We build column-and-boom machines that weld tanks and pressure vessels. The seam never runs quite true, so the torch has to be shifted across it and up or down while welding, by an operator with a pendant or by our seam tracker. We need a small motorised two-axis cross slide that fits between boom head and torch holder. We will place a yearly call-off order with one supplier.

In use the boom face is vertical, one axis runs level across the seam and the other upright. Corrections come every few seconds through a shift. Grinding dust and stray spatter reach the slide, and fitters work close to it. The load must stay where it is when power goes off.

Boom head and torch holder both take four M6 screws, 95 mm apart across the seam and 35 mm apart upright. Our controller stands apart. For each axis it has a reversing 24 V DC output with an adjustable current limit, two 24 V end-of-travel inputs, and a cable with a 7-pin M18 × 1 circular plug. The tracker's probe measures the seam, so we need no position signal.

| Item | Target or limit |
|---|---|
| Volume | 200 a year |
| Payload at the holder face | 10 kg, plus 30 N cable drag |
| Force when the torch catches | 150 N, 50 mm off the holder face |
| Travel between limits | at least 50 mm per axis |
| Speed | at least 200 mm/min |
| Room swept, without plugs | 280 mm across, 220 mm upright, 125 mm deep |
| Mass | 5.5 kg at most |
| Squareness of the axes | 0.2 mm over 50 mm, also after refitting |
| Power, both reversing outputs | 16 W |
| Works cost | about €1,200 |

The designer's answer:

**What the torch does to the slide**

The upright axis lifts 10 kg, its own tool carriage of about 0.4 kg, and 30 N of cable drag: 98 + 4 + 30 = 132 N. The level axis works only against cable drag and friction. Neither is hard to drive. The caught torch is the hard case, because 150 N acts 50 mm in front of the holder face and every millimetre of depth lengthens the lever.

**Two like stages, crossed**

I could build one special saddle with guides on both faces. It would be shallower, but it needs its own frames and fixtures. Two identical stages, each 55 mm high, stack to 110 mm and fit the 125 mm depth. The shop then makes 400 of every piece with one set of fixtures, which the cost aim favours. Each carriage has M6 threads on 95 × 35, and each base has the same pattern turned by 90 degrees. Stacked crosswise, the pair shows the customer's pattern at both faces.

An in-line motor is the simplest drive, but it is too long. The body is 152 mm over its end plates and the gearmotor 104 mm, so 256 mm before any coupling, against 220 mm allowed upright. I fold the motor back beside the body, 73.5 mm from the screw, with a 1:1 toothed belt. A stage is then 192 mm long over its belt cover. Across the seam, the upper stage's sideways travel brings the swept room to 246 mm.

**Guides first, then the current limit**

From the lower screw to the caught torch is 136 mm, so 150 N puts 20.4 N m of pitch on the lower guides. A size 12 miniature block bears about 13.5 N m by catalogue, so one rail with one block fails. Two rails 59 mm apart, with one block each, bear 27 N m and keep the carriage 60 mm long.

The screw is a rolled 12 × 5 ball screw. A trapezoidal screw would hold the load by itself, but its sliding nut wears under constant reversals. Its friction also varies, and I need motor current to be a fair measure of thrust. At 50 rpm the 5 mm lead gives 250 mm/min; a 4 mm lead would give just 200, with nothing in hand.

The gearmotor is rated 1.5 N m at 0.9 A and idles at about 0.25 A. At full torque, with 0.85 efficiency, it would push 2π × 0.85 × 1.5 / 0.005 = 1,600 N and wreck the guides. The controller's limit is therefore taught as a step above each stage's own idle current: 0.06 A for the level axis, about 150 N, and 0.10 A for the upright axis, about 250 N. The upright screw is only 81 mm from the torch, so 250 N also makes 20 N m.

A brake is the obvious way to hold the upright load. The two motors at their limits already take 24 × (0.31 + 0.35) = 15.8 W of the 16 W, and a brake adds cost. So far only the gearhead holds it, through the belt. Load and cable drag turn the screw back with 132 × 0.005 / 2π = 0.11 N m, and I estimate that the gearhead needs 0.5 N m. The driver also shorts the motor at rest.

**Holding the screw and tensioning the belt**

Two 8 × 22 × 7 angular contact bearings, back to back, take thrust both ways at the drive end. The nut supports the rest of the screw, whose free end stops 11 mm short of the other plate. That saves a bearing and its alignment. The bearing housing floats 0.25 mm each way in the end plate. With the carriage wound to the drive end, the nut centres the housing, and only then are its screws tightened. A cap clamps the outer rings through a chosen shim; a locknut clamps the inner rings through a spacer.

The motor slides 1 mm each way in slots. At 15 N a run the belt pulls 30 N on the shaft, 21 mm from the gearhead's face. With bearings about 16 mm apart, the front one sees 30 × 37/16 = 69 N. I order the gearmotor for 50 N at 10 mm, which is 81 N there.

**Metal and making**

Base, end plates, carriage, motor plate and connector box are milled from aluminium 6061 and anodised, with threads and seats masked. Steel bases alone would add about 2.2 kg and break the mass limit. An extruded base would need only 52 m of profile a year, and its rail seats would still be milled, so a die does not pay. Bearing housing and cap are turned from the same alloy, and the spacer from free-cutting steel. The belt cover is 1 mm stainless sheet, laser-cut, folded and welded at its corners, because spatter lands on it. A flat lid of the same sheet, 76 mm wide, runs from end plate to end plate on each stage, between the carriage's lands and 1 mm above its deck. Without it a gap of up to 65 mm would stand open in front of the carriage, and a finger could be caught there.

The base is a channel 47 mm wide with a 7 mm floor. The mounting heads are sunk 4.5 mm so that the nut boss passes over them, which leaves 2.5 mm of floor. At the boom the worst case is the torch driven down onto the work: 250 N of thrust and 102 N of weight, 160 mm out, make at most 56 N m. Over the 35 mm between screw rows that is 805 N on each of two screws. Shear round a 10 mm head is 805 / (π × 10 × 2.5) = 10 N/mm².

**Limits and wires**

Two lever switches sit in the channel, and the right guide block presses their ramps. Nominal travel is 30 mm each side of the middle, and the end plates are hard stops 5 mm further on. I estimate that, with all tolerances, a switch trips 2 to 7 mm before the stop, so none needs setting. The closed contacts hold the controller's inputs low, so a broken wire also stops that direction.

The switch wires run in a groove past the mounting screw and through the side wall into a small box, which carries the 7-pin socket. The motor's leads enter the box through a grommet. Keyed plugs on both let the box come off.

**Building and fitting**

Rails and blocks go on the base, then the switches. The carriage follows with screw and nut already in it. End plates, bearings, motor plate, gearmotor, belt, box, cover and lid come after. Four pins under the upper base drop between the lower carriage's lands and square the axes; four M6 screws hold it. On site the upper stage comes off, the lower is bolted to the boom, and the upper goes back on its pins; each lid is off while the screws beneath it are turned. On each stage, two of the four mounting screws lie under switch levers and need a ball-ended key.

**Check against the brief**

- Payload and drag: met by calculation, to be tested with a cold gearhead; 132 N needed upright, about 250 N available. Level, 30 N plus friction against about 150 N.
- Caught torch, 150 N: to be tested. The pitch is 20.4 of 27 N m, but at the end of the upright travel the force also acts 32 mm to one side of the lower screw and adds 4.8 N m of yaw. Even in pitch alone the guides' margin is worth only about 0.02 A, so drift in idle current matters. If the upright axis drives down onto the work, the payload adds to the stall force and the pitch can reach about 25 N m. Before release I have to work out the blocks' combined load, with yaw and the largest drift; if it is too high, the stages need longer guide blocks.
- Travel: as drawn, 60 mm nominal and 56 mm with both switches at their early limit; to be checked with bellows.
- Speed: met, 250 mm/min.
- Corrections every few seconds: life not shown. For the gearmotor's brushes and gearhead, the belt, the screw and the guides it has to be worked out under these short reversals, and the customer must say how many years he expects.
- Room: as drawn, 246 × 192 × 110 mm over the nominal travel, and 251 mm across at the hard stops; to be checked with brake and bellows, which have 28 mm left upright.
- Mass: 5.0 kg by estimate with the lids, which leaves 0.5 kg for brake and bellows; to be weighed with them.
- Squareness: the pins have 0.06 mm play over 54 mm, which is 0.06 mm in 50 mm of travel. Hole positions add to that; to be tested.
- Power: 15.8 W at the taught limits; to be tested with real idle currents.
- Controller: the socket takes the M18 × 1 plug. The customer still has to be asked for the pin order, and whether his inputs work by being held low.
- Holding without power: missed. The gearhead's hold is still to be tested, and it fails if the belt breaks, since an upright carriage then runs down. The upright screw itself must get a one-way friction brake, which drags only on the way down and needs no supply; its torque, still above 0.11 N m when worn, and the downward thrust it leaves have to be worked out. Idle current must then be taught on the way up, since the drag would add at least 0.11 × 0.65 / 1.5 = 0.05 A to it, more than the guides' margin.
- Dust and spatter: missed as delivered. Nut, blocks and bearings have seals, and the lid covers the channel from the front. But it leaves a slot 13 mm high at each side, where dust gets in and a finger can still be caught. Both stages must be delivered with spatter-proof bellows between carriage and end plates for these slots. A late switch leaves only 2 mm before the stop, so the folded bellows will cost travel or a longer body; how much has to be worked out.
- Cost: not costed. The like stages, bought guides and milling without dies all serve it; brake, lids and bellows add to it.

I haven't yet drawn the screw brake or the bellows into the model below. Both hold up its release: I won't let it go to the shop while a load can run down or a finger can get in.

design.py (build123d, millimetres) builds the pieces and their assembly, and ends with product, the parts list, where each made piece names the folder of its shop programs. Its other words: bodies: what moves as one, the first standing still; joins: how the copies of a body hold; joints: a tree, each at 0 in the pose drawn; couples: gears, screws, belts and cables; followers: pushed along until they touch; cables: drawn only; order: each copy with the way it comes from, and how far; show: about six seconds of the product at work; stands: false if it is held, hung or bolted down; mounted: what a wall, door or bench holds; carries: the load of its use; yearly: how many are made in a year; spec: the ratings, loads, sizes and flows of such a product; drives: what moves each axis; tools: tool points with their payload. Part 1 of 2:

FILE: design.py
"""Two-axis motorised cross slide for a welding torch: two like ball screw stages, stacked at 90 degrees.

Sizes hold in a stage's own frame: x across, y along the travel toward the drive, z up from its underside.
"""
import math

from build123d import *


# ---- Stage and travel
STAGE_H = 55  # underside to tool face
AXIS_Z = 24  # screw and motor axes
TRAVEL = (-30, 30)  # carriage centre where the limit switches halt it; the end plates are the hard stops, 5 further on
CROSS_AT, LIFT_AT = 12, 6
TOOL_HOLES = (95, 35)  # M6 in the lands; the base repeats the pattern turned by 90 degrees

# ---- Base
BASE_W, BASE_L, BASE_H = 95, 130, 37
WALL_T, FLOOR_Z, SEAT_Z, SHELF_Z = 3.5, 7, 27, 28.5
FOOT_Y = 2  # centre of the four mounting holes
FOOT_BORE, FOOT_BORE_DEPTH = 11.5, 4.5  # the carriage clears an ISO 4762 M6 head on an ISO 7092 washer
END_SCREW_X, END_SCREW_Z, END_THREAD = 39.5, (6.5, 23.5), 12
DOWEL_X = {1: 31.5, -1: 29.5}  # drive end and free end: a plate fits its own end only
DOWEL_D, DOWEL_L, DOWEL_OUT, DOWEL_DEPTH = 3, 10, 4, (6.5, 5)  # depth in base and plate
DOWEL_PRESS, DOWEL_SLIP = 2.98, 3.02  # stock under- and oversize reamers for ISO 2338 3 m6
SQUARE_X = 27  # four dowels under the upper base fit between the lower carriage's lands and hold the axes square
WIRE_HOLE_D = 7  # the way to the box, which the limit plug passes
DUCT_Y, DUCT_Z, DUCT_H, DUCT_DEPTH, DUCT_R = -40, 10, 4, 2, 8  # a groove in the wall takes the wires past the mounting screw
SWITCH_BORE, SWITCH_BORE_DEPTH = 7, 13.5  # in the outer wall, for the switch nuts and their driver

# ---- Guides: size 12 miniature rail and block (MGN12C)
GAUGE, RAIL_W, RAIL_H, RAIL_L, RAIL_PITCH, RAIL_HOLES = 59, 12, 8, 120, 25, 5
RAIL_BORE, RAIL_BORE_DEPTH, RAIL_THREAD = 6, 4.5, 5.5
RACE_Z, RACE_R = 5.8, 0.9
BLOCK_W, BLOCK_L, BLOCK_STEEL_L, BLOCK_H, BLOCK_GAP = 27, 34.7, 21.7, 13, 3
BLOCK_HOLES, BLOCK_THREAD = (20, 15), 3.5

# ---- End plates
END_T, END_H, END_CORNER = 11, 50, 9.5
END_BORE, END_BORE_DEPTH = 9.5, 5.5
LID_PITCH, LID_THREAD = 64, 6  # M3 for the dust lid
LID_W, LID_L = 76, 151  # the lands and the squaring pins pass at its sides, where the slots are still open to fingers
PASS_D, PILOT_D, PILOT_DEPTH = 22, 26.5, 8  # the screw's opening
HOUSING_HOLES = 23
PLATE_SCREW_X, PLATE_SCREW_Z = 25, (8, 42)  # M5 for the motor plate

# ---- Carriage
CARRIAGE_W, CARRIAGE_L, DECK_Z, LAND_W = 105, 60, 49, 9.8
BLOCK_BORE, BLOCK_BORE_DEPTH = 6.2, 4  # for ISO 4762 M3 heads, plain or knurled; the outer four just clear the lands
BOSS_W, BOSS_Z, BOSS_CORNER = 28, 9, 3
BOSS_L = 41  # with the carriage on the free end plate, 2.5 of full thread still stand out of the nut
LEDGE_H, LEDGE_RUN, LEDGE_R = 4, 7, 9  # the datum shoulder for the left block, and its run-out

# ---- Ball screw 12 x 5, right-handed, and its nut
SCREW_D, LEAD, GROOVE_R, GROOVE_DEPTH = 12, 5, 1.5, 1
SCREW_TIP_Y, GROOVE_END_Y = -54, 62
JOURNAL_D, PULLEY_SEAT_D, FLAT = 8, 6, 0.5
NUT_D, NUT_L, NUT_FLANGE_D, NUT_FLANGE_T, NUT_FLATS = 22, 35, 36, 8, (28, 30)
NUT_HOLES, NUT_THREAD = (20, 22), 9.2  # M4

# ---- Fixed bearing: a pair of 708 angular contact bearings, back to back
BEARING_D, BEARING_W, INNER_RING_D = 22, 7, 12.5
SPIGOT_D, SPIGOT_L, LIP_T, LIP_D = 26, 7.5, 1.5, 19
FLOAT_HOLE = 3.6  # the housing floats 0.25 each way, and is tightened in line with the nut at the drive end
FLANGE_D, FLANGE_FLATS = 40, 31
CAP_T, CAP_SPIGOT_L = 2.5, 1.7
SHIM_BORE, SHIM_T = 16, 0.3  # chosen from 0.1 to 0.7, so that the seated cap nips the outer rings by up to 0.05
SPACER_D, SPACER_L = 11.5, 3
LOCKNUT_D, LOCKNUT_FLATS, LOCKNUT_T = 16, 14, 6.5

# ---- Belt drive 1:1: HTD 3M, 20 teeth, belt 207 x 6
BELT_PITCH, BELT_TEETH, BELT_W, BELT_BACK, BELT_TOOTH, PITCH_LINE = 3, 69, 6, 1.2, 1.15, 0.38
PULLEY_TEETH, PULLEY_W, RIM_D, RIM_T, HUB_D, HUB_L = 20, 7, 22, 1, 16, 6
MOTOR_X = (BELT_TEETH - PULLEY_TEETH) * BELT_PITCH / 2
PULLEY_R = PULLEY_TEETH * BELT_PITCH / (2 * math.pi) - PITCH_LINE

# ---- Gearmotor: 24 V, 5500 rpm, planetary to 50 rpm
MOTOR_RPM, GEARHEAD_D, MOTOR_D = 50, 39, 38
GEAR_FLANGE_L, GEARHEAD_L, ADAPTER_L, MOTOR_L, MOTOR_CAP_L = 7, 30, 7, 52, 8
MOTOR_PILOT_D, MOTOR_PILOT_L, MOTOR_HOLES, SHAFT_D, SHAFT_L, SHAFT_INSIDE = 22, 2, 24, 8, 26, 16
MOTOR_SCREW_L, WASHER_T = 12, 0.5
TIE_CIRCLE, TIE_ANGLE, RIVET_CIRCLE, RIVET_ANGLES = 28, 40, 25, (75, 138)
OUTLET_R, OUTLET_ANGLE, OUTLET = 22, 35, (7.5, 8, 7)  # the 2-pin header, below the motor's inner side

# ---- Motor plate and belt cover
COVER_X, COVER_Z, COVER_DEPTH, SHEET_T, BEND_R = (-41, 99), (1, 50), 40, 1, 1
COVER_SCREW_PITCH, COVER_THREAD, COVER_HOLE, SEAM = 80, 6, 3.8, 0.1  # two screws above
COVER_PLAY = 0.6  # the cover lies on the plate where its screws are, and has this room on the other two sides
PLATE_T, PLATE_CORNER = 8, 2
WINDOW_PLAY, WINDOW_R = 0.6, 3.5  # round the bearing housing
PILOT_PLAY, TENSION = 0.2, 1  # round the motor's pilot, which slides this far each way
RECESS_PLAY, RECESS_DEPTH = 0.4, 1.5  # the gearhead's face is let into the plate, toward the belt

# ---- Limit switches: subminiature, 19.8 x 6.4 x 10.2, holes for M2.3 at 9.5
SWITCH_Y, SWITCH_Z = (-28, 28), 15.5
SWITCH_L, SWITCH_W, SWITCH_H, SWITCH_FOOT, SWITCH_HOLES = 19.8, 6.4, 10.2, 2.9, 9.5
SWITCH_SCREW_D, SWITCH_SCREW_L, SWITCH_NUT_FLATS, SWITCH_NUT_T = 2.3, 20, 4.5, 1.8
TERMINAL_PITCH, TERMINAL_L, TERMINAL_T = 8, 3.2, 0.5
HINGE_Y, HINGE_Z, LEVER_L, LEVER_W, LEVER_T, LEVER_ANGLE, LEVER_SWING = -7.5, 7.8, 22.5, 4, 0.3, 12, 13
# The right guide block runs onto the lever's ramp, and presses it flat at most. The switch trips at 5 degrees, give or take 4.4
# with the play of its screws: 2 to 7 before the hard stop, so it needs no setting.
RAMP_L, RAMP_ANGLE = 10.5, 40

# ---- Connector box and its 7-pin socket (coupling thread M18 x 1)
BOX_Y, BOX_Z, BOX_SIDE, BOX_DEPTH = -56, 15, 25, 25
BOX_FLANGE_L, BOX_FLANGE_T, BOX_SCREW_PITCH, BOX_THREAD = 40, 3, 33, 7.5
BOX_SCREW_L, SPRING_WASHER_T = 10, 0.8
BOX_WALL, ROOM_DEPTH, ROOM_R = 3, 17, 3.5
GROMMET_D, GROMMET_BORE, GROMMET_AT, GROMMET_DROP = 5, 3, 10, 3.5  # low, so that the motor's leads pass under the driver
GROMMET_LIP, TAIL_D = 1.2, 4.4  # inside the box, where a tie squeezes its tail onto the leads
SOCKET_FLANGE, SOCKET_T, SOCKET_D, SOCKET_L, SOCKET_HOLES, SOCKET_THREAD = 24, 2, 18, 11, 19, 4.8
SOCKET_HOLE, SOCKET_REAR_L, INSERT_D, PIN_CIRCLE, CUP_L = 16, 6, 14, 7, 3

# ---- Wires and keyed plugs
MOTOR_WIRE_D, LIMIT_WIRE_D = 1.3, 0.9
MOTOR_PLUG, MOTOR_PLUG_IN, MOTOR_PLUG_PITCH = (4.5, 5.8, 12), 5, 2  # thick, wide, long with its boot; how far it goes in
LIMIT_PLUG, LIMIT_PLUG_IN, LIMIT_PLUG_PITCH, RECEPTACLE = (2.8, 5.5, 4.5), 3.2, 1.25, (4.4, 7, 7)
KEY, PLUG_GRIP = (0.4, 1.2), 0.06  # a plug's rib: high, wide; the friction lock, across its width
PAIR_AT = (-3, 6.9, 7.5)  # the receptacle's mouth, in the box, where the mated pair hangs on its six wires
TIE_W, TIE_T, TIE_HEAD = 2.5, 0.9, 2.8
CLIP_MOUTH = 0.7  # the limit wires snap in through it
MOTOR_PINS, LIMIT_PINS, COMMON_PIN = (1, 2), (3, 4), 5  # in the socket; the free end's limit comes first

# ---- Shop standards
PITCH = {2.3: 0.4, 2.5: 0.45, 3: 0.5, 4: 0.7, 5: 0.8, 6: 1}
CORE = {2.5: 2.05, 3: 2.5, 4: 3.3, 5: 4.2, 6: 5}
CLEAR = {2.3: 2.4, 2.5: 2.9, 3: 3.4, 4: 4.5, 5: 5.5, 6: 6.6}
REAM_DRILL = {3: 2.8}
RUN_OUT, REAM_ROOM, POINT = 3, 1, 0.3  # pitches drilled past a thread, mm past a reamer; a drill's point, in diameters
EDGE, LEAD_IN, SLIP = 0.3, 0.5, 0.03  # edge break; chamfer of a seat; what a slip fit takes off the shaft

# ---- What follows from these
BLOCK_Z = SEAT_Z + BLOCK_H
CHANNEL_X, SHOULDER_X = (GAUGE - RAIL_W) / 2, (GAUGE + RAIL_W) / 2
FACE_Y = BASE_L / 2 + END_T  # the drive end plate's outer face
BOSS_Y = BOSS_L - CARRIAGE_L / 2  # the face that the nut's flange bears on
LEDGE_X = (BLOCK_W - GAUGE) / 2  # the left block's reference side
BEARING_Y = FACE_Y - SPIGOT_L + LIP_T
SPACER_Y = BEARING_Y + 2 * BEARING_W
CAP_Y = SPACER_Y + SHIM_T + CAP_SPIGOT_L
HOUSING_T = CAP_Y - FACE_Y
LOCKNUT_Y = SPACER_Y + SPACER_L
PULLEY_Y = LOCKNUT_Y + LOCKNUT_T + 0.5
BELT_Y = PULLEY_Y + RIM_T + PULLEY_W / 2
HUB_AT = PULLEY_W / 2 + RIM_T + HUB_L / 2  # from the belt's middle to the set screws
SCREW_END_Y = BELT_Y + HUB_AT + HUB_L / 2
MOTOR_FACE_Y = FACE_Y + RECESS_DEPTH
MOTOR_REAR_Y = MOTOR_FACE_Y - GEAR_FLANGE_L - GEARHEAD_L - ADAPTER_L - MOTOR_L
PLATE_X = (COVER_X[0] + SHEET_T + COVER_PLAY, COVER_X[1] - SHEET_T)
PLATE_Z = (COVER_Z[0] + SHEET_T + COVER_PLAY, COVER_Z[1] - SHEET_T)
SWITCH_X = CHANNEL_X - SWITCH_W / 2


def four(across, along, u=0, v=0):
    """The corners of a rectangular hole pattern about (u, v)."""
    return [(u + i * across / 2, v + j * along / 2) for i, j in ((-1, -1), (1, -1), (1, 1), (-1, 1))]


RAIL_YS = [(k - (RAIL_HOLES - 1) / 2) * RAIL_PITCH for k in range(RAIL_HOLES)]
RAIL_POINTS = [(side * GAUGE / 2, y) for side in (-1, 1) for y in RAIL_YS]
FOOT_POINTS = four(*TOOL_HOLES[::-1], v=FOOT_Y)
SQUARE_POINTS = four(2 * SQUARE_X, CARRIAGE_W - 2 * LAND_W - DOWEL_D - 2 * SLIP, v=FOOT_Y)
BLOCK_POINTS = [p for side in (-1, 1) for p in four(*BLOCK_HOLES, u=side * GAUGE / 2)]
END_POINTS = [(side * END_SCREW_X, z) for side in (-1, 1) for z in END_SCREW_Z]
DOWEL_POINTS = {way: [(side * x, END_SCREW_Z[0]) for side in (-1, 1)] for way, x in DOWEL_X.items()}
PLATE_POINTS = [(side * PLATE_SCREW_X, z) for side in (-1, 1) for z in PLATE_SCREW_Z]
HOUSING_POINTS = four(HOUSING_HOLES, HOUSING_HOLES, v=AXIS_Z)
NUT_POINTS = four(*NUT_HOLES, v=AXIS_Z)
MOTOR_POINTS = four(MOTOR_HOLES, MOTOR_HOLES, MOTOR_X, AXIS_Z)
LID_XS = (-LID_PITCH / 2, LID_PITCH / 2)
COVER_SCREW_XS = [(sum(COVER_X) + side * COVER_SCREW_PITCH) / 2 for side in (-1, 1)]
SWITCH_SCREW_YS = [y + side * SWITCH_HOLES / 2 for y in SWITCH_Y for side in (-1, 1)]
BOX_SCREW_YS = (BOX_Y - BOX_SCREW_PITCH / 2, BOX_Y + BOX_SCREW_PITCH / 2)
# The socket's pins by number: 1 to 6 run clockwise as the plug sees them, and 7 is in the middle
PINS = {7: (0, 0), **{k: (PIN_CIRCLE / 2 * math.cos(k * math.pi / 3), -PIN_CIRCLE / 2 * math.sin(k * math.pi / 3)) for k in range(1, 7)}}

# Turns that point a feature's or a part's own z along an axis of the stage
TO_DRIVE, TO_FREE, TO_RIGHT, TO_LEFT, DOWN = Rot(-90, 0, 0), Rot(90, 0, 0), Rot(0, 90, 0), Rot(0, -90, 0), Rot(180, 0, 0)
ENDS = {1: TO_DRIVE, -1: TO_FREE}
STANDING, HANGING = (Align.CENTER, Align.CENTER, Align.MIN), (Align.CENTER, Align.CENTER, Align.MAX)


def across(points, y, turn):
    """Places at the (x, z) points of a cross-section at y."""
    return [Pos(x, y, z) * turn for x, z in points]


def section(y):
    """The sketch plane across the stage at y: its coordinates are x and z, and it faces the free end."""
    return Plane.XZ.offset(-y)


class SteppedHole(BasePartObject):
    """A hole down from its place, through (diameter, depth) corners."""

    def __init__(self, *corners):
        outline = [(0, 0, 0), *((d / 2, 0, -depth) for d, depth in corners)]
        if corners[-1][0]:
            outline.append((0, 0, -corners[-1][1]))
        super().__init__(Solid.revolve(Face(Wire.make_polygon(outline)), 360, Axis.Z), mode=Mode.SUBTRACT)


def tapped_hole(d, depth, through=False):
    """A metric tapped hole with a chamfered mouth; the core of a blind one is drilled deeper."""
    drilled = depth + RUN_OUT * PITCH[d]
    core = [] if through else [(CORE[d], depth), (CORE[d], drilled), (0, drilled + POINT * CORE[d])]
    SteppedHole((d + 2 * EDGE, 0), (d, EDGE), (d, depth), *core)


def dowel_hole(d, depth, through=False):
    """A reamed hole with a chamfered mouth; a blind one is drilled deeper."""
    drill, drilled = REAM_DRILL[round(d)], depth + REAM_ROOM
    core = [] if through else [(drill, depth), (drill, drilled), (0, drilled + POINT * drill)]
    SteppedHole((d + 2 * EDGE, 0), (d, EDGE), (d, depth), *core)


def plain_hole(d, depth):
    SteppedHole((d, 0), (d, depth))


def counterbored_hole(d, depth, bore, bore_depth):
    SteppedHole((bore, 0), (bore, bore_depth), (d, bore_depth), (d, depth))


def turned(*corners):
    """Revolves an outline of (diameter, z) corners about z."""
    with BuildSketch(Plane.XZ) as outline:
        Polygon(*[(d / 2, z) for d, z in corners], align=None)
    revolve(outline.sketch, Axis.Z)


# ======== Made pieces

def make_base():
    """Channel with two rail seats, each with a shoulder to lay the rail against."""
    wall = BASE_W / 2 - WALL_T
    half = [(BASE_W / 2, 0), (BASE_W / 2, BASE_H), (wall, BASE_H), (wall, SHELF_Z), (SHOULDER_X, SHELF_Z),
            (SHOULDER_X, SEAT_Z), (CHANNEL_X, SEAT_Z), (CHANNEL_X, FLOOR_Z)]
    with BuildPart() as base:
        with BuildSketch(section(0)):
            Polygon(*half, *[(-x, z) for x, z in half[::-1]], align=None)
        extrude(amount=BASE_L / 2, both=True)
        with Locations(*[(x, y, SEAT_Z) for x, y in RAIL_POINTS]):
            tapped_hole(3, RAIL_THREAD)
        with Locations(*[(x, y, FLOOR_Z) for x, y in FOOT_POINTS]):
            SteppedHole((FOOT_BORE, 0), (FOOT_BORE, FOOT_BORE_DEPTH), (CLEAR[6] + 2 * EDGE, FOOT_BORE_DEPTH),
                        (CLEAR[6], FOOT_BORE_DEPTH + EDGE), (CLEAR[6], FLOOR_Z))
        with Locations(*[Pos(x, y, 0) * DOWN for x, y in SQUARE_POINTS]):
            dowel_hole(DOWEL_PRESS, DOWEL_DEPTH[0])
        with BuildSketch(Plane.XY.offset(DUCT_Z)):
            with Locations((CHANNEL_X + DUCT_DEPTH - DUCT_R, (DUCT_Y + BOX_Y) / 2)):
                SlotCenterToCenter(DUCT_Y - BOX_Y, 2 * DUCT_R, rotation=90)
        extrude(amount=DUCT_H, mode=Mode.SUBTRACT)
        for way, turn in ENDS.items():
            with Locations(*across(END_POINTS, way * BASE_L / 2, turn)):
                tapped_hole(5, END_THREAD)
            with Locations(*across(DOWEL_POINTS[way], way * BASE_L / 2, turn)):
                dowel_hole(DOWEL_PRESS, DOWEL_DEPTH[0])
        with Locations(Pos(BASE_W / 2, BOX_Y, BOX_Z) * TO_RIGHT):
            SteppedHole((WIRE_HOLE_D + 2 * EDGE, 0), (WIRE_HOLE_D, EDGE), (WIRE_HOLE_D, BASE_W / 2 - CHANNEL_X))
        with Locations(Pos(BASE_W / 2, BOX_SCREW_YS[1], BOX_Z) * TO_RIGHT):
            tapped_hole(3, BOX_THREAD)
        with Locations(*[Pos(BASE_W / 2, y, SWITCH_Z) * TO_RIGHT for y in SWITCH_SCREW_YS]):
            counterbored_hole(CLEAR[SWITCH_SCREW_D], BASE_W / 2 - CHANNEL_X, SWITCH_BORE, SWITCH_BORE_DEPTH)
    return base.part


END_OUTLINE = [(-BASE_W / 2, 0), (BASE_W / 2, 0), (BASE_W / 2, END_H - END_CORNER), (BASE_W / 2 - END_CORNER, END_H),
               (END_CORNER - BASE_W / 2, END_H), (-BASE_W / 2, END_H - END_CORNER)]


def end_plate(way):
    """What both end plates share. The inner face is y = 0; way is 1 toward the drive and -1 toward the free end."""
    with BuildPart() as plate:
        with BuildSketch(section(0)):
            Polygon(*END_OUTLINE, align=None)
        extrude(amount=-way * END_T)
        chamfer([edge for face in plate.faces().filter_by(Axis.Y) for edge in face.edges()], EDGE)
        with Locations(*across(END_POINTS, way * END_T, ENDS[way])):
            counterbored_hole(CLEAR[5], END_T, END_BORE, END_BORE_DEPTH)
        with Locations(*[(x, way * END_T / 2, END_H) for x in LID_XS]):
            tapped_hole(3, LID_THREAD)
    return plate.part


def make_drive_end_plate():
    with BuildPart() as plate:
        add(end_plate(1))
        with Locations(*across(DOWEL_POINTS[1], 0, TO_FREE)):
            dowel_hole(DOWEL_SLIP, END_T, through=True)
        with Locations(Pos(0, END_T, AXIS_Z) * TO_DRIVE):
            SteppedHole((PILOT_D + 2 * LEAD_IN, 0), (PILOT_D, LEAD_IN), (PILOT_D, PILOT_DEPTH), (PASS_D, PILOT_DEPTH), (PASS_D, END_T))
        with Locations(*across(HOUSING_POINTS, END_T, TO_DRIVE)):
            tapped_hole(3, END_T, through=True)
        with Locations(*across(PLATE_POINTS, END_T, TO_DRIVE)):
            tapped_hole(5, END_T, through=True)
    return plate.part


def make_free_end_plate():
    with BuildPart() as plate:
        add(end_plate(-1))
        with Locations(*across(DOWEL_POINTS[-1], 0, TO_DRIVE)):
            dowel_hole(DOWEL_SLIP, DOWEL_DEPTH[1])
        with Locations(Pos(BASE_W / 2, BOX_SCREW_YS[0] + BASE_L / 2, BOX_Z) * TO_RIGHT):
            tapped_hole(3, BOX_THREAD)
    return plate.part


# The boss's root in plan, with its ledge; the first corner has the cutter's radius
ROOT_OUTLINE = [(-BOSS_W / 2, -BLOCK_STEEL_L / 2 - LEDGE_RUN), (-BOSS_W / 2, -CARRIAGE_L / 2), (BOSS_W / 2, -CARRIAGE_L / 2),
                (BOSS_W / 2, BOSS_Y), (LEDGE_X, BOSS_Y), (LEDGE_X, -BLOCK_STEEL_L / 2)]


def make_carriage():
    """Deck with two lands that stand clear of a dust lid, and the nut boss below it. A ledge on the boss lies against the left block."""
    land = CARRIAGE_W / 2 - LAND_W
    half = [(CARRIAGE_W / 2, BLOCK_Z), (CARRIAGE_W / 2, STAGE_H), (land, STAGE_H), (land, DECK_Z)]
    with BuildPart() as carriage:
        with BuildSketch(section(0)):
            Polygon(*half, *[(-x, z) for x, z in half[::-1]], align=None)
        extrude(amount=CARRIAGE_L / 2, both=True)
        with BuildSketch(section(BOSS_Y)) as boss:
            with Locations((0, BOSS_Z)):
                Rectangle(BOSS_W, BLOCK_Z - BOSS_Z, align=(Align.CENTER, Align.MIN))
            chamfer(boss.vertices().group_by(Axis.Y)[0], BOSS_CORNER)
        extrude(amount=BOSS_L)
        with BuildSketch(Plane.XY.offset(BLOCK_Z)) as root:
            Polygon(*ROOT_OUTLINE, align=None)
            fillet(root.vertices().sort_by_distance(ROOT_OUTLINE[0])[0], LEDGE_R)
        extrude(amount=-LEDGE_H)
        chamfer(carriage.edges().sort_by_distance((LEDGE_X, 0, BLOCK_Z - LEDGE_H))[0], LEAD_IN)
        with Locations(Pos(0, BOSS_Y, AXIS_Z) * TO_DRIVE):
            SteppedHole((NUT_D + 2 * EDGE, 0), (NUT_D, EDGE), (NUT_D, BOSS_L))
        with Locations(*across(NUT_POINTS, BOSS_Y, TO_DRIVE)):
            tapped_hole(4, NUT_THREAD)
        with Locations(*[(x, y, DECK_Z) for x, y in BLOCK_POINTS]):
            counterbored_hole(CLEAR[3], DECK_Z - BLOCK_Z, BLOCK_BORE, BLOCK_BORE_DEPTH)
        with Locations(*[(x, y, STAGE_H) for x, y in four(*TOOL_HOLES)]):
            tapped_hole(6, STAGE_H - BLOCK_Z, through=True)
    return carriage.part


def make_motor_plate():
    """Its window clears the bearing housing; the motor slides in slots to tension the belt."""
    with BuildPart() as plate:
        with BuildSketch(section(PLATE_T)) as outline:
            with Locations((PLATE_X[0], PLATE_Z[0])):
                Rectangle(PLATE_X[1] - PLATE_X[0], PLATE_Z[1] - PLATE_Z[0], align=Align.MIN)
            chamfer(outline.vertices(), PLATE_CORNER)
            with Locations((0, AXIS_Z)):
                RectangleRounded(FLANGE_FLATS + 2 * WINDOW_PLAY, FLANGE_FLATS + 2 * WINDOW_PLAY, WINDOW_R, mode=Mode.SUBTRACT)
            with Locations((MOTOR_X, AXIS_Z)):
                SlotCenterToCenter(2 * TENSION, MOTOR_PILOT_D + PILOT_PLAY, mode=Mode.SUBTRACT)
        extrude(amount=PLATE_T)
        with BuildSketch(section(RECESS_DEPTH)):
            with Locations((MOTOR_X, AXIS_Z)):
                SlotCenterToCenter(2 * TENSION, GEARHEAD_D + RECESS_PLAY)
        extrude(amount=RECESS_DEPTH, mode=Mode.SUBTRACT)
        inner, seat, outer = plate.faces().filter_by(Axis.Y).sort_by(Axis.Y)
        chamfer([*inner.edges(), *seat.inner_wires()[0].edges(), *outer.edges()], EDGE)
        with BuildSketch(section(PLATE_T)):
            with Locations(*MOTOR_POINTS):
                SlotCenterToCenter(2 * TENSION, CLEAR[3])
        extrude(amount=PLATE_T, mode=Mode.SUBTRACT)
        with Locations(*across(PLATE_POINTS, PLATE_T, TO_DRIVE)):
            plain_hole(CLEAR[5], PLATE_T)
        with Locations((COVER_SCREW_XS[0], PLATE_T / 2, PLATE_Z[1])):
            tapped_hole(3, PLATE_Z[1] - AXIS_Z - FLANGE_FLATS / 2 - WINDOW_PLAY, through=True)
        with Locations(Pos(COVER_SCREW_XS[1], PLATE_T / 2, PLATE_Z[1]), Pos(PLATE_X[1], PLATE_T / 2, AXIS_Z) * TO_RIGHT):
            tapped_hole(3, COVER_THREAD)
    return plate.part


# Turned outlines, as (diameter, z). The housing's z = 0 bears on the end plate, the cap's on the housing.
HOUSING_OUTSIDE = [(SPIGOT_D - 2 * LEAD_IN, -SPIGOT_L), (SPIGOT_D, LEAD_IN - SPIGOT_L), (SPIGOT_D, 0),
                   (FLANGE_D - 2 * EDGE, 0), (FLANGE_D, EDGE), (FLANGE_D, HOUSING_T - EDGE), (FLANGE_D - 2 * EDGE, HOUSING_T)]
HOUSING_INSIDE = [(BEARING_D + 2 * LEAD_IN, HOUSING_T), (BEARING_D, HOUSING_T - LEAD_IN), (BEARING_D, LIP_T - SPIGOT_L),
                  (LIP_D, LIP_T - SPIGOT_L), (LIP_D, -SPIGOT_L)]
CAP_OUTSIDE = [(BEARING_D - 2 * SLIP - 2 * EDGE, -CAP_SPIGOT_L), (BEARING_D - 2 * SLIP, EDGE - CAP_SPIGOT_L), (BEARING_D - 2 * SLIP, 0),
               (FLANGE_D - 2 * EDGE, 0), (FLANGE_D, EDGE), (FLANGE_D, CAP_T - EDGE), (FLANGE_D - 2 * EDGE, CAP_T)]
CAP_INSIDE = [(LIP_D, CAP_T), (LIP_D, -CAP_SPIGOT_L)]
SPACER_BORE = JOURNAL_D + 0.1


def make_bearing_housing():
    # Seat 22 H7 for two 708 bearings; its lip touches the outer ring only
    with BuildPart() as housing:
        turned(*HOUSING_OUTSIDE, *HOUSING_INSIDE)
        Box(FLANGE_FLATS, FLANGE_FLATS, 2 * HOUSING_T, mode=Mode.INTERSECT)
        with GridLocations(HOUSING_HOLES, HOUSING_HOLES, 2, 2):
            Hole(FLOAT_HOLE / 2)
    return housing.part


def make_bearing_cap():
    # It seats on the housing, and its spigot clamps the outer rings through the shim
    with BuildPart() as cap:
        turned(*CAP_OUTSIDE, *CAP_INSIDE)
        with GridLocations(HOUSING_HOLES, HOUSING_HOLES, 2, 2):
            Hole(FLOAT_HOLE / 2)
    return cap.part


def make_spacer():
    # Between the locknut and the inner rings
    with BuildPart() as spacer:
        Cylinder(SPACER_D / 2, SPACER_L, align=STANDING)
        Hole(SPACER_BORE / 2)
        chamfer(spacer.edges().filter_by(GeomType.CIRCLE), EDGE)
    return spacer.part


COVER_HOLES = [*[Pos(x, PLATE_T / 2, COVER_Z[1]) for x in COVER_SCREW_XS], Pos(COVER_X[1], PLATE_T / 2, AXIS_Z) * TO_RIGHT]


def make_belt_cover():
    """A folded tray, open at y = 0. Its long flanges lap the short ones."""
    # Drawn as folded: the TIG welds that fill its four seams and reliefs are left out
    (x0, x1), (z0, z1) = COVER_X, COVER_Z
    bend = BEND_R + SHEET_T
    with BuildPart() as cover:
        with Locations((x0, 0, z0)):
            Box(x1 - x0, COVER_DEPTH, z1 - z0, align=Align.MIN)
        fillet(cover.faces().sort_by(Axis.Y)[-1].edges(), bend)
        with BuildPart(mode=Mode.SUBTRACT) as room:
            with Locations((x0 + SHEET_T, 0, z0 + SHEET_T)):
                Box(x1 - x0 - 2 * SHEET_T, COVER_DEPTH - SHEET_T, z1 - z0 - 2 * SHEET_T, align=Align.MIN)
            fillet(room.faces().sort_by(Axis.Y)[-1].edges(), BEND_R)
        # Bend reliefs at the four corners
        with Locations(*[(x, COVER_DEPTH, z) for x in COVER_X for z in COVER_Z]):
            Box(*[2 * (bend + 2 * SEAM)] * 3, mode=Mode.SUBTRACT)
        with Locations(*[(x, 0, z) for x in COVER_X for z in (z0 + SHEET_T + SEAM, z1 - SHEET_T - SEAM)]):
            Box(2 * bend, 2 * COVER_DEPTH, 2 * SEAM, mode=Mode.SUBTRACT)
        with Locations(*COVER_HOLES):
            plain_hole(COVER_HOLE, SHEET_T)
    return cover.part


LID_HOLES = [Pos(x, way * (BASE_L + END_T) / 2, END_H + SHEET_T) for way in ENDS for x in LID_XS]


def make_dust_lid():
    """A flat sheet on both end plates; the carriage's deck passes below it."""
    with BuildPart() as lid:
        with Locations((0, 0, END_H)):
            Box(LID_W, LID_L, SHEET_T, align=STANDING)
        fillet(lid.edges().filter_by(Axis.Z), PLATE_CORNER)
        with Locations(*LID_HOLES):
            plain_hole(COVER_HOLE, SHEET_T)
    return lid.part


GROMMET = Pos(BOX_SIDE / 2, -GROMMET_DROP, GROMMET_AT) * TO_RIGHT


def make_connector_box():
    """Its flange (z = 0) lies on the stage's side, with x along the stage; the socket sits on top."""
    room = BOX_SIDE - 2 * BOX_WALL
    with BuildPart() as box:
        Box(BOX_FLANGE_L, BOX_SIDE, BOX_FLANGE_T, align=STANDING)
        Box(BOX_SIDE, BOX_SIDE, BOX_DEPTH, align=STANDING)
        chamfer(box.faces().sort_by(Axis.Z)[-1].edges(), EDGE)
        with BuildSketch():
            RectangleRounded(room, room, ROOM_R)
        extrude(amount=ROOM_DEPTH, mode=Mode.SUBTRACT)
        with Locations((0, 0, BOX_DEPTH)):
            SteppedHole((SOCKET_HOLE + 2 * EDGE, 0), (SOCKET_HOLE, EDGE), (SOCKET_HOLE, BOX_DEPTH))
            with GridLocations(SOCKET_HOLES, SOCKET_HOLES, 2, 2):
                tapped_hole(2.5, SOCKET_THREAD)
        with Locations(*[(y - BOX_Y, 0, BOX_FLANGE_T) for y in BOX_SCREW_YS]):
            plain_hole(CLEAR[3], BOX_FLANGE_T)
        with Locations(GROMMET):
            plain_hole(GROMMET_D, BOX_WALL)
    return box.part


# ======== Bought parts

def rail_section(play=0):
    with BuildSketch() as rail:
        Rectangle(RAIL_W + 2 * play, RAIL_H + play, align=(Align.CENTER, Align.MIN))
        chamfer(rail.vertices(), EDGE)
        with Locations(*[(side * (RAIL_W / 2 + play), RACE_Z) for side in (-1, 1)]):
            Circle(RACE_R - play, mode=Mode.SUBTRACT)
    return rail.sketch


def make_rail():
    with BuildPart() as rail:
        with BuildSketch(section(0)):
            add(rail_section())
        extrude(amount=RAIL_L / 2, both=True)
        with Locations(*[(0, y, RAIL_H) for y in RAIL_YS]):
            counterbored_hole(3.5, RAIL_H, RAIL_BORE, RAIL_BORE_DEPTH)
    return rail.part


def make_guide_block():
    """Steel body between two return caps with their seals; z = 0 is the rail's foot."""
    with BuildPart() as block:
        with Locations((0, 0, BLOCK_GAP)):
            Box(BLOCK_W, BLOCK_STEEL_L, BLOCK_H - BLOCK_GAP, align=STANDING)
            Box(BLOCK_W - 1, BLOCK_L, BLOCK_H - BLOCK_GAP - 0.5, align=STANDING)
        with BuildSketch(section(0)):
            add(rail_section(SLIP))
        extrude(amount=BLOCK_L, both=True, mode=Mode.SUBTRACT)
        with Locations(*[(x, y, BLOCK_H) for x, y in four(*BLOCK_HOLES)]):
            plain_hole(3, BLOCK_THREAD)
    return block.part


def shaft_flat(d, start, end):
    """The flat that a pulley's first set screw bears on."""
    with Locations((0, FLAT - d / 2, start)):
        Box(d, d, end - start, align=(Align.CENTER, Align.MAX, Align.MIN), mode=Mode.SUBTRACT)


def make_ball_screw():
    """Its z is the stage's y: groove, collar, journal 8 h6, thread M8 x 1, and a flatted pulley seat."""
    tip, r = SCREW_TIP_Y, SCREW_D / 2 + GROOVE_R - GROOVE_DEPTH
    with BuildPart() as groove:
        with BuildLine() as path:
            Helix(LEAD, LEAD, r)
        with BuildSketch(Plane.XZ):
            with Locations((r, 0)):
                Circle(GROOVE_R)
        sweep(path=path.line, is_frenet=True)
    with BuildPart() as screw:
        turned((0, tip + 1.5), (3, tip), (SCREW_D - 1, tip), (SCREW_D, tip + LEAD_IN), (SCREW_D, BEARING_Y), (JOURNAL_D, BEARING_Y),
               (JOURNAL_D, PULLEY_Y - EDGE), (JOURNAL_D - 2 * EDGE, PULLEY_Y), (PULLEY_SEAT_D, PULLEY_Y),
               (PULLEY_SEAT_D, SCREW_END_Y - EDGE), (PULLEY_SEAT_D - 2 * EDGE, SCREW_END_Y), (0, SCREW_END_Y))
        shaft_flat(PULLEY_SEAT_D, BELT_Y, SCREW_END_Y)
        for turn in range(math.ceil((GROOVE_END_Y - tip + GROOVE_R) / LEAD)):
            with Locations(Pos(0, 0, GROOVE_END_Y - (turn + 1) * LEAD) * Rot(0, 0, 90)):
                add(groove.part, mode=Mode.SUBTRACT)
    return screw.part


def make_ball_nut():
    """Flatted flange on z = 0, body below it, a wiper in each end."""
    end = NUT_FLANGE_T - NUT_L
    with BuildPart() as nut:
        with BuildSketch():
            Circle(NUT_FLANGE_D / 2)
            Rectangle(*NUT_FLATS, mode=Mode.INTERSECT)
            with GridLocations(*NUT_HOLES, 2, 2):
                Circle(CLEAR[4] / 2, mode=Mode.SUBTRACT)
        extrude(amount=NUT_FLANGE_T)
        turned((0, 0), (0, end), (NUT_D - SLIP - 2 * LEAD_IN, end), (NUT_D - SLIP, end + LEAD_IN), (NUT_D - SLIP, 0))
        Hole(SCREW_D / 2 + 0.05)
        with Locations(Pos(0, 0, NUT_FLANGE_T), Pos(0, 0, end) * DOWN):
            plain_hole(SCREW_D + 5, 0.5)
    return nut.part


def ring(outside, bore, length):
    with BuildPart() as part:
        Cylinder(outside / 2, length, align=STANDING)
        Hole(bore / 2)
    return part.part


def make_bearing_inner_ring():
    return ring(INNER_RING_D, JOURNAL_D, BEARING_W)


def make_bearing_outer_ring():
    """With its balls and seals, which stand back from the faces."""
    with BuildPart() as outer:
        add(ring(BEARING_D, INNER_RING_D + 0.1, BEARING_W))
        chamfer(outer.edges().filter_by(GeomType.CIRCLE).group_by(SortBy.RADIUS)[-1], EDGE)
        with Locations(Pos(0, 0, BEARING_W), DOWN):
            plain_hole(LIP_D - 0.5, EDGE)
    return outer.part


def make_shim():
    return ring(BEARING_D - 0.1, SHIM_BORE, SHIM_T)


def make_locknut():
    with BuildPart() as nut:
        with BuildSketch():
            Circle(LOCKNUT_D / 2)
            Rectangle(LOCKNUT_FLATS, LOCKNUT_D + 1, mode=Mode.INTERSECT)
            Circle(JOURNAL_D / 2, mode=Mode.SUBTRACT)
        extrude(amount=LOCKNUT_T)
        with Locations(Pos(0, -LOCKNUT_D / 2, LOCKNUT_T / 2) * TO_FREE):
            plain_hole(3, LOCKNUT_D / 2)
    return nut.part


def pulley(bore):
    """Flanged, with z = 0 in the middle of its teeth and two M3 holes in the hub above."""
    with BuildPart() as wheel:
        with BuildSketch():
            Circle(PULLEY_R)
            with PolarLocations(PULLEY_R - 0.3, PULLEY_TEETH):
                Circle(0.95, mode=Mode.SUBTRACT)
        extrude(amount=PULLEY_W / 2, both=True)
        with Locations(*[(0, 0, side * (PULLEY_W + RIM_T) / 2) for side in (-1, 1)]):
            Cylinder(RIM_D / 2, RIM_T)
        with Locations((0, 0, HUB_AT)):
            Cylinder(HUB_D / 2, HUB_L)
        Hole(bore / 2)
        with Locations(Pos(0, -HUB_D / 2, HUB_AT) * TO_FREE, Pos(HUB_D / 2, 0, HUB_AT) * TO_RIGHT):
            plain_hole(3, HUB_D / 2)
    return wheel.part


def make_screw_pulley():
    return pulley(PULLEY_SEAT_D)


def make_motor_pulley():
    return pulley(SHAFT_D)


def make_belt():
    # From the screw's axis to the motor's; its teeth are drawn along the two free runs only
    free = int((MOTOR_X - 4 * BELT_PITCH) / BELT_PITCH) + 1
    with BuildPart() as belt:
        with BuildSketch():
            with Locations((MOTOR_X / 2, 0)):
                SlotCenterToCenter(MOTOR_X, 2 * (PULLEY_R + BELT_BACK))
                SlotCenterToCenter(MOTOR_X, 2 * PULLEY_R, mode=Mode.SUBTRACT)
                with GridLocations(BELT_PITCH, 2 * (PULLEY_R - BELT_TOOTH + 0.85), free, 2):
                    Circle(0.85)
        extrude(amount=BELT_W / 2, both=True)
    return belt.part


# The gearmotor is one bought unit. Each of its parts hangs from z = 0, the side toward the output shaft.

def make_gearhead_flange():
    with BuildPart() as flange:
        Cylinder(GEARHEAD_D / 2, GEAR_FLANGE_L, align=HANGING)
        Cylinder(MOTOR_PILOT_D / 2, MOTOR_PILOT_L, align=STANDING)
        chamfer(flange.edges().group_by(Axis.Z)[-1], EDGE)
        Hole(SHAFT_D / 2 + SLIP)
        with GridLocations(MOTOR_HOLES, MOTOR_HOLES, 2, 2):
            plain_hole(3, GEAR_FLANGE_L)
    return flange.part


def make_gearhead():
    """The ring gear, with three sunk screws that hold it to the adapter."""
    with BuildPart() as gearhead:
        Cylinder(GEARHEAD_D / 2, GEARHEAD_L, align=HANGING)
        plain_hole(SHAFT_D + 2 * SLIP, SHAFT_INSIDE - GEAR_FLANGE_L + SLIP)
        with GridLocations(MOTOR_HOLES, MOTOR_HOLES, 2, 2):
            plain_hole(CLEAR[3], 1.5)
        seats = [Rot(0, 0, 120 * k) * Pos(0, -GEARHEAD_D / 2, 3.5 - GEARHEAD_L) * TO_FREE for k in range(3)]
        with Locations(*seats):
            plain_hole(5.5, 2.5)
        with Locations(*[seat * Pos(0, 0, -0.3) for seat in seats]):
            Cylinder(2.25, 2.2, align=HANGING)
        with BuildSketch(*[Plane(seat) for seat in seats]):
            RegularPolygon(1, 6, major_radius=False)
        extrude(amount=-1.8, mode=Mode.SUBTRACT)
    return gearhead.part


def make_motor_adapter():
    """The gearhead's adapter and the motor's front shield, with the seam between them."""
    seam = -ADAPTER_L / 2
    with BuildPart() as adapter:
        turned((0, 0), (0, -ADAPTER_L), (MOTOR_D, -ADAPTER_L), (MOTOR_D, seam - EDGE), (MOTOR_D - 2 * EDGE, seam),
               (GEARHEAD_D - 2 * EDGE, seam), (GEARHEAD_D, seam + EDGE), (GEARHEAD_D, 0))
    return adapter.part


HEADER = Rot(0, 0, -OUTLET_ANGLE) * Pos(-OUTLET_R, 0, 1 - MOTOR_L)  # its mouth


def plug_body(size, mode=Mode.ADD):
    """A plug with its key, standing on its place."""
    Box(*size, align=STANDING, mode=mode)
    Box(size[0] / 2 + KEY[0], KEY[1], size[2], align=(Align.MAX, Align.CENTER, Align.MIN), mode=mode)


def plug_pocket(size, depth):
    plug_body((size[0], size[1] - PLUG_GRIP, depth), Mode.SUBTRACT)


def make_motor():
    """The magnet case, with the keyed header for its two leads."""
    with BuildPart() as motor:
        Cylinder(MOTOR_D / 2, MOTOR_L, align=HANGING)
        with Locations(HEADER):
            Box(*OUTLET, align=STANDING)
            plug_pocket(MOTOR_PLUG, MOTOR_PLUG_IN)
    return motor.part


def cross_recess(size, depth):
    """A cross recess, down from its place."""
    Box(size, size / 4, depth, align=HANGING, mode=Mode.SUBTRACT)
    Box(size / 4, size, depth, align=HANGING, mode=Mode.SUBTRACT)


def make_motor_cap():
    """The end shield, with the rear bearing, the heads of two tie screws and the brush holders' four rivets."""
    with BuildPart() as cap:
        Cylinder(MOTOR_D / 2, MOTOR_CAP_L, align=HANGING)
        chamfer(cap.edges().group_by(Axis.Z)[0], LEAD_IN)
        with Locations(Pos(0, 0, -MOTOR_CAP_L) * DOWN):
            counterbored_hole(3, 2, 7, 1)
            with PolarLocations(TIE_CIRCLE / 2, 2, TIE_ANGLE):
                plain_hole(6.5, 2.2)
                with Locations((0, 0, -0.2)):
                    Cylinder(2.7, 2, align=HANGING)
                    cross_recess(3, 1.4)
            for angle in RIVET_ANGLES:
                with PolarLocations(RIVET_CIRCLE / 2, 2, angle):
                    plain_hole(1.6, 0.5)
    return cap.part


def make_motor_shaft():
    with BuildPart() as shaft:
        with Locations((0, 0, -SHAFT_INSIDE)):
            Cylinder(SHAFT_D / 2, SHAFT_INSIDE + SHAFT_L, align=STANDING)
        chamfer(shaft.edges().group_by(Axis.Z)[-1], EDGE)
        shaft_flat(SHAFT_D, PLATE_T, SHAFT_L)
    return shaft.part


def make_limit_switch():
    """The origin lies between its two holes; its lever points along +y."""
    top = SWITCH_H - SWITCH_FOOT
    with BuildPart() as switch:
        with Locations((0, 0, -SWITCH_FOOT)):
            Box(SWITCH_W, SWITCH_L, SWITCH_H, align=STANDING)
            with GridLocations(0, TERMINAL_PITCH, 1, 3):
                Box(TERMINAL_T, 2, TERMINAL_L, align=HANGING)
        with Locations((0, HINGE_Y, top)):
            Box(SWITCH_W, 3, 1.5, align=STANDING)
            Box(LEVER_W + 0.2, 4, 4, mode=Mode.SUBTRACT)
        with Locations((0, HINGE_Y + 6, top)):
            Box(3, 2.5, 3, align=HANGING, mode=Mode.SUBTRACT)
        with Locations(Pos(SWITCH_W / 2, HINGE_Y, HINGE_Z) * TO_RIGHT):
            plain_hole(1.06, SWITCH_W)
        with Locations(*[Pos(SWITCH_W / 2, side * SWITCH_HOLES / 2, 0) * TO_RIGHT for side in (-1, 1)]):
            plain_hole(CLEAR[SWITCH_SCREW_D], SWITCH_W)
    return switch.part


def make_switch_lever():
    """Lever and plunger; the origin is its hinge."""
    with BuildPart() as lever:
        Cylinder(0.5, SWITCH_W, rotation=(0, 90, 0))
        Box(LEVER_W, LEVER_L, LEVER_T, align=(Align.CENTER, Align.MIN, Align.CENTER))
        with Locations((0, 5.7, 0)):
            Box(2.5, 1.2, 2.4, align=HANGING)
        with Locations(Pos(0, LEVER_L, LEVER_T / 2) * Rot(RAMP_ANGLE, 0, 0)):
            Box(LEVER_W, RAMP_L, LEVER_T, align=(Align.CENTER, Align.MIN, Align.MAX))
            with Locations((0, RAMP_L, 0)):
                Box(LEVER_W, LEVER_T, 1.5, align=(Align.CENTER, Align.MAX, Align.MAX))
        with Locations((0, LEVER_L, 0)):
            Cylinder(LEVER_T / 2, LEVER_W, rotation=(0, 90, 0))
    return lever.part


def plug(size):
    # Its wires leave at z = 0; its nose has a lead-in
    with BuildPart() as part:
        plug_body(size)
        chamfer(part.edges().group_by(Axis.Z)[-1].filter_by(Axis.X).filter_by(lambda edge: edge.length > 1), EDGE)
    return part.part


def make_limit_receptacle():
    # Its mouth is z = 0
    with BuildPart() as receptacle:
        Box(*RECEPTACLE, align=STANDING)
        plug_pocket(LIMIT_PLUG, LIMIT_PLUG_IN)
    return receptacle.part


def make_cable_tie():
    # Round the grommet's tail, as the grip of the motor's leads
    with BuildPart() as tie:
        Cylinder(TAIL_D / 2 + TIE_T, TIE_W, align=HANGING)
        with Locations((0, -TAIL_D / 2, 0)):
            Box(TIE_HEAD, TIE_HEAD, TIE_W, align=(Align.CENTER, Align.MAX, Align.MAX))
        Hole(TAIL_D / 2)
    return tie.part


def make_socket():
    """The shell: square flange on z = 0, coupling thread and key above it."""
    top = SOCKET_T + SOCKET_L
    crests = [corner for k in range(6) for corner in ((SOCKET_D, top - 0.6 - k), (SOCKET_D - 1, top - 1.05 - k), (SOCKET_D, top - 1.5 - k))]
    with BuildPart() as shell:
        with BuildSketch():
            RectangleRounded(SOCKET_FLANGE, SOCKET_FLANGE, 2)
            with GridLocations(SOCKET_HOLES, SOCKET_HOLES, 2, 2):
                Circle(2.7 / 2, mode=Mode.SUBTRACT)
        extrude(amount=SOCKET_T)
        # The thread's turns are drawn as rings
        turned((0, top), (SOCKET_D - 1, top), *crests, (SOCKET_D, 0), (SOCKET_HOLE - 0.2, 0), (SOCKET_HOLE - 0.2, -SOCKET_REAR_L), (0, -SOCKET_REAR_L))
        Hole(INSERT_D / 2)
        Cylinder(INSERT_D / 2 + 0.5, SOCKET_T / 2, align=STANDING, mode=Mode.SUBTRACT)
        with Locations((0, INSERT_D / 2, 0)):
            Box(1.6, 2, top - 1, align=STANDING)
    return shell.part


def make_socket_insert():
    """Seven pins, with their solder cups behind; its collar and keyway hold it in the shell."""
    with BuildPart() as insert:
        Cylinder(INSERT_D / 2 + 0.5, SOCKET_T / 2, align=STANDING)
        with Locations((0, 0, -SOCKET_REAR_L)):
            Cylinder(INSERT_D / 2, SOCKET_REAR_L + SOCKET_T, align=STANDING)
            with Locations(*PINS.values()):
                Cylinder(0.9, CUP_L, align=HANGING)
        with Locations(*[(x, y, SOCKET_T) for x, y in PINS.values()]):
            Cylinder(0.5, SOCKET_L - 3, align=STANDING)
        with Locations((0, INSERT_D / 2, 0)):
            Box(1.6, 2, SOCKET_T, align=STANDING, mode=Mode.SUBTRACT)
    return insert.part


def make_grommet():
    # The wall's outside is z = 0
    lip = -BOX_WALL - GROMMET_LIP
    with BuildPart() as grommet:
        turned((GROMMET_BORE, 1), (GROMMET_BORE, lip - TIE_W), (TAIL_D, lip - TIE_W), (TAIL_D, lip), (GROMMET_D + 1.2, -BOX_WALL),
               (GROMMET_D, -BOX_WALL), (GROMMET_D, 0), (GROMMET_D + 2.5, 0), (GROMMET_D + 2, 1))
    return grommet.part


def make_wire_clip():
    # Self-adhesive; the wires to the rear switch are pushed under its arm from the channel's middle
    with BuildPart() as clip:
        Box(6, 12, 0.8, align=STANDING)
        Box(6, 5, 3.4, align=STANDING)
        with Locations((0, 0, 0.8)):
            Box(4.6, 6, 1.7, align=STANDING, mode=Mode.SUBTRACT)
            Box(6, 6, CLIP_MOUTH, align=(Align.MAX, Align.CENTER, Align.MIN), mode=Mode.SUBTRACT)
    return clip.part


def shank(d, length):
    tip = min(0.12 * d, 0.6)
    return [(0, -length), (d - 2 * tip, -length), (d, tip - length), (d, 0)]


def hexagon_socket(key, top, depth):
    with BuildSketch(Plane.XY.offset(top)) as socket:
        RegularPolygon(key / 2, 6, major_radius=False)
    extrude(socket.sketch, amount=-depth, mode=Mode.SUBTRACT)


def socket_screw(d, length):
    """ISO 4762."""
    head, key = {3: (5.5, 2.5), 4: (7, 3), 5: (8.5, 4)}[d]
    with BuildPart() as screw:
        turned(*shank(d, length), (head, 0), (head, 0.9 * d), (head - 0.17 * d, d), (0, d))
        hexagon_socket(key, d, 0.55 * d)
    return screw.part


def domed_screw(d, length, head, high, rim, crown, key=0):
    """ISO 7380 with a hexagon key, or ISO 7045 with a cross recess."""
    with BuildPart() as screw:
        turned(*shank(d, length), (head, 0), (head, rim), (0.25 * crown + 0.75 * head, rim + 0.55 * (high - rim)), (crown, high), (0, high))
        if key:
            hexagon_socket(key, high, 0.65 * high)
        else:
            with Locations((0, 0, high)):
                cross_recess(d, 0.6 * high)
    return screw.part


def make_cover_screw():
    """M3 x 6 with a thin flat head and a cross recess."""
    with BuildPart() as screw:
        turned(*shank(3, 6), (6, 0), (6, 0.6), (5.6, 0.8), (0, 0.8))
        with Locations((0, 0, 0.8)):
            cross_recess(3.6, 0.6)
            cross_recess(2.4, 1.8)
    return screw.part


def make_motor_screw():
    """ISO 4762 M3 x 12 with a captive washer, whose underside is z = 0."""
    with BuildPart() as screw:
        Cylinder(3.5, WASHER_T, align=STANDING)
        with Locations((0, 0, WASHER_T)):
            add(socket_screw(3, MOTOR_SCREW_L))
    return screw.part


def make_box_screw():
    """ISO 7045 M3 x 10 with a captive spring washer, whose underside is z = 0."""
    with BuildPart() as screw:
        Cylinder(3.1, SPRING_WASHER_T, align=STANDING)
        chamfer(screw.edges().group_by(Axis.Z)[-1], EDGE)
        with Locations((0, 0, SPRING_WASHER_T)):
            add(domed_screw(3, BOX_SCREW_L, 5.6, 2.4, 1.1, 3.2))
    return screw.part

def make_switch_nut():
    with BuildPart() as nut:
        with BuildSketch():
            RegularPolygon(SWITCH_NUT_FLATS / 2, 6, major_radius=False)
        extrude(amount=SWITCH_NUT_T)
        Hole(SWITCH_SCREW_D / 2)
    return nut.part


def make_set_screw():
    """ISO 4026 M3 x 4."""
    with BuildPart() as screw:
        turned(*shank(3, 4), (0, 0))
        hexagon_socket(1.5, 0, 1.6)
    return screw.part


def dowel_pin(d, length):
    """ISO 2338."""
    with BuildPart() as dowel:
        Cylinder(d / 2, length, align=STANDING)
        chamfer(dowel.edges().filter_by(GeomType.CIRCLE), d / 10)
    return dowel.part


# ======== Places

# The two frames and the two carriages. The lower stage's drive is at the left, the upper one's at the back.
LOWER = Rot(0, 0, 90)
UPPER = Pos(-CROSS_AT, -FOOT_Y, STAGE_H)
FRAMES = (LOWER, UPPER)
CARRIAGES = (LOWER * Pos(0, CROSS_AT, 0), UPPER * Pos(0, LIFT_AT, 0))


def on_screw(y):
    return Pos(0, y, AXIS_Z) * TO_DRIVE


def on_motor(y):
    return Pos(MOTOR_X, y, AXIS_Z) * TO_DRIVE


def set_screws(x, y, d):
    """The first bears on a shaft's flat from above, the second on its side."""
    return [Pos(x, y, AXIS_Z + d / 2 - FLAT + 4), Pos(x + d / 2 + 4, y, AXIS_Z) * TO_RIGHT]


BOX = Location(Plane((BASE_W / 2, BOX_Y, BOX_Z), x_dir=(0, 1, 0), z_dir=(1, 0, 0)))
SOCKET = BOX * Pos(0, 0, BOX_DEPTH)
SWITCHES = [Pos(SWITCH_X, y, SWITCH_Z) * Rot(0, 0, turn) for y, turn in zip(SWITCH_Y, (180, 0))]
LEVERS = [switch * Pos(0, HINGE_Y, HINGE_Z) * Rot(LEVER_ANGLE, 0, 0) for switch in SWITCHES]
MOTOR_PLUG_AT = on_motor(MOTOR_REAR_Y + MOTOR_L) * HEADER * Pos(0, 0, MOTOR_PLUG_IN - MOTOR_PLUG[2])
RECEPTACLE_AT = BOX * Location(Plane(PAIR_AT, x_dir=(0, 1, 0), z_dir=(1, 0, 0)))
LIMIT_PLUG_AT = RECEPTACLE_AT * Pos(0, 0, LIMIT_PLUG_IN - LIMIT_PLUG[2])
TIE_AT = BOX * GROMMET * Pos(0, 0, -BOX_WALL - GROMMET_LIP)
CLIP = Pos(SWITCH_X, sum(SWITCH_Y) / 2, FLOOR_Z)
DOWELS = [place for way, turn in ENDS.items() for place in across(DOWEL_POINTS[way], way * (BASE_L / 2 + DOWEL_OUT - DOWEL_L), turn)]
END_SCREWS = [place for way, turn in ENDS.items() for place in across(END_POINTS, way * (FACE_Y - END_BORE_DEPTH), turn)]
SET_SCREWS = [Pos(0, LOCKNUT_Y + LOCKNUT_T / 2, AXIS_Z + JOURNAL_D / 2 + 4),
              *set_screws(0, BELT_Y + HUB_AT, PULLEY_SEAT_D), *set_screws(MOTOR_X, BELT_Y - HUB_AT, SHAFT_D)]


def both(carriers, piece, *places):
    """The piece at each of its places, in the lower stage and then in the upper."""
    return [carrier * place * piece for carrier in carriers for place in places or [Pos()]]


if __name__ == "__main__":
    stacking_screw = domed_screw(6, 16, head=10.5, high=3.3, rim=0.5, crown=5, key=4)
    switch_screw = domed_screw(SWITCH_SCREW_D, SWITCH_SCREW_L, head=4, high=1.5, rim=0.7, crown=2.6)
    assembly = Compound(children=[
        *both(FRAMES, make_base()),  # Base
        *both(FRAMES, make_drive_end_plate(), Pos(0, BASE_L / 2, 0)),  # Drive end plate
        *both(FRAMES, make_free_end_plate(), Pos(0, -BASE_L / 2, 0)),  # Free end plate
        *both(FRAMES, dowel_pin(DOWEL_D, DOWEL_L), *DOWELS),  # Dowel
        *both(FRAMES, socket_screw(5, 16), *END_SCREWS),  # End screw
        *both(FRAMES, make_rail(), *[Pos(side * GAUGE / 2, 0, SEAT_Z) for side in (-1, 1)]),  # Rail
        *both(FRAMES, socket_screw(3, 8), *[Pos(x, y, SEAT_Z + RAIL_H - RAIL_BORE_DEPTH) for x, y in RAIL_POINTS]),  # Rail screw
        *both(CARRIAGES, make_guide_block(), *[Pos(side * GAUGE / 2, 0, SEAT_Z) for side in (-1, 1)]),  # Guide block
        *both(CARRIAGES, make_carriage()),  # Carriage
        *both(CARRIAGES, socket_screw(3, 8), *[Pos(x, y, DECK_Z - BLOCK_BORE_DEPTH) for x, y in BLOCK_POINTS]),  # Block screw
        *both(CARRIAGES, make_ball_nut(), on_screw(BOSS_Y)),  # Ball nut
        *both(CARRIAGES, socket_screw(4, 16), *across(NUT_POINTS, BOSS_Y + NUT_FLANGE_T, TO_DRIVE)),  # Nut screw
        *both(FRAMES, make_ball_screw(), on_screw(0)),  # Ball screw
        *both(FRAMES, make_bearing_housing(), on_screw(FACE_Y)),  # Bearing housing
        *both(FRAMES, make_bearing_outer_ring(), on_screw(BEARING_Y), on_screw(BEARING_Y + BEARING_W)),  # Bearing outer ring
        *both(FRAMES, make_bearing_inner_ring(), on_screw(BEARING_Y), on_screw(BEARING_Y + BEARING_W)),  # Bearing inner ring
        *both(FRAMES, make_shim(), on_screw(SPACER_Y)),  # Shim
        *both(FRAMES, make_bearing_cap(), on_screw(CAP_Y)),  # Bearing cap
        *both(FRAMES, socket_screw(3, 20), *across(HOUSING_POINTS, CAP_Y + CAP_T, TO_DRIVE)),  # Housing screw
        *both(FRAMES, make_spacer(), on_screw(SPACER_Y)),  # Spacer
        *both(FRAMES, make_locknut(), on_screw(LOCKNUT_Y)),  # Locknut
        *both(FRAMES, make_motor_plate(), Pos(0, FACE_Y, 0)),  # Motor plate
        *both(FRAMES, socket_screw(5, 18), *across(PLATE_POINTS, FACE_Y + PLATE_T, TO_DRIVE)),  # Plate screw
        *both(FRAMES, make_gearhead_flange(), on_motor(MOTOR_FACE_Y)),  # Gearhead flange
        *both(FRAMES, make_gearhead(), on_motor(MOTOR_FACE_Y - GEAR_FLANGE_L)),  # Gearhead
        *both(FRAMES, make_motor_adapter(), on_motor(MOTOR_REAR_Y + MOTOR_L + ADAPTER_L)),  # Motor adapter
        *both(FRAMES, make_motor(), on_motor(MOTOR_REAR_Y + MOTOR_L)),  # Motor
        *both(FRAMES, make_motor_cap(), on_motor(MOTOR_REAR_Y)),  # Motor cap
        *both(FRAMES, make_motor_shaft(), on_motor(MOTOR_FACE_Y)),  # Motor shaft
        *both(FRAMES, make_motor_screw(), *across(MOTOR_POINTS, FACE_Y + PLATE_T, TO_DRIVE)),  # Motor screw
        *both(FRAMES, make_screw_pulley(), on_screw(BELT_Y)),  # Screw pulley
        *both(FRAMES, make_motor_pulley(), Pos(MOTOR_X, BELT_Y, AXIS_Z) * TO_FREE * Rot(0, 0, 90)),  # Motor pulley
        *both(FRAMES, make_set_screw(), *SET_SCREWS),  # Set screw
        *both(FRAMES, make_belt(), on_screw(BELT_Y)),  # Belt
        *both(FRAMES, make_belt_cover(), Pos(0, FACE_Y, 0)),  # Belt cover
        *both(FRAMES, make_dust_lid()),  # Dust lid
        *both(FRAMES, make_cover_screw(), *[Pos(0, FACE_Y, 0) * hole for hole in COVER_HOLES], *LID_HOLES),  # Cover screw
        *both(FRAMES, make_limit_switch(), *SWITCHES),  # Limit switch
        *both(FRAMES, make_switch_lever(), *LEVERS),  # Switch lever
        *both(FRAMES, switch_screw, *[Pos(CHANNEL_X - SWITCH_W, y, SWITCH_Z) * TO_LEFT for y in SWITCH_SCREW_YS]),  # Switch screw
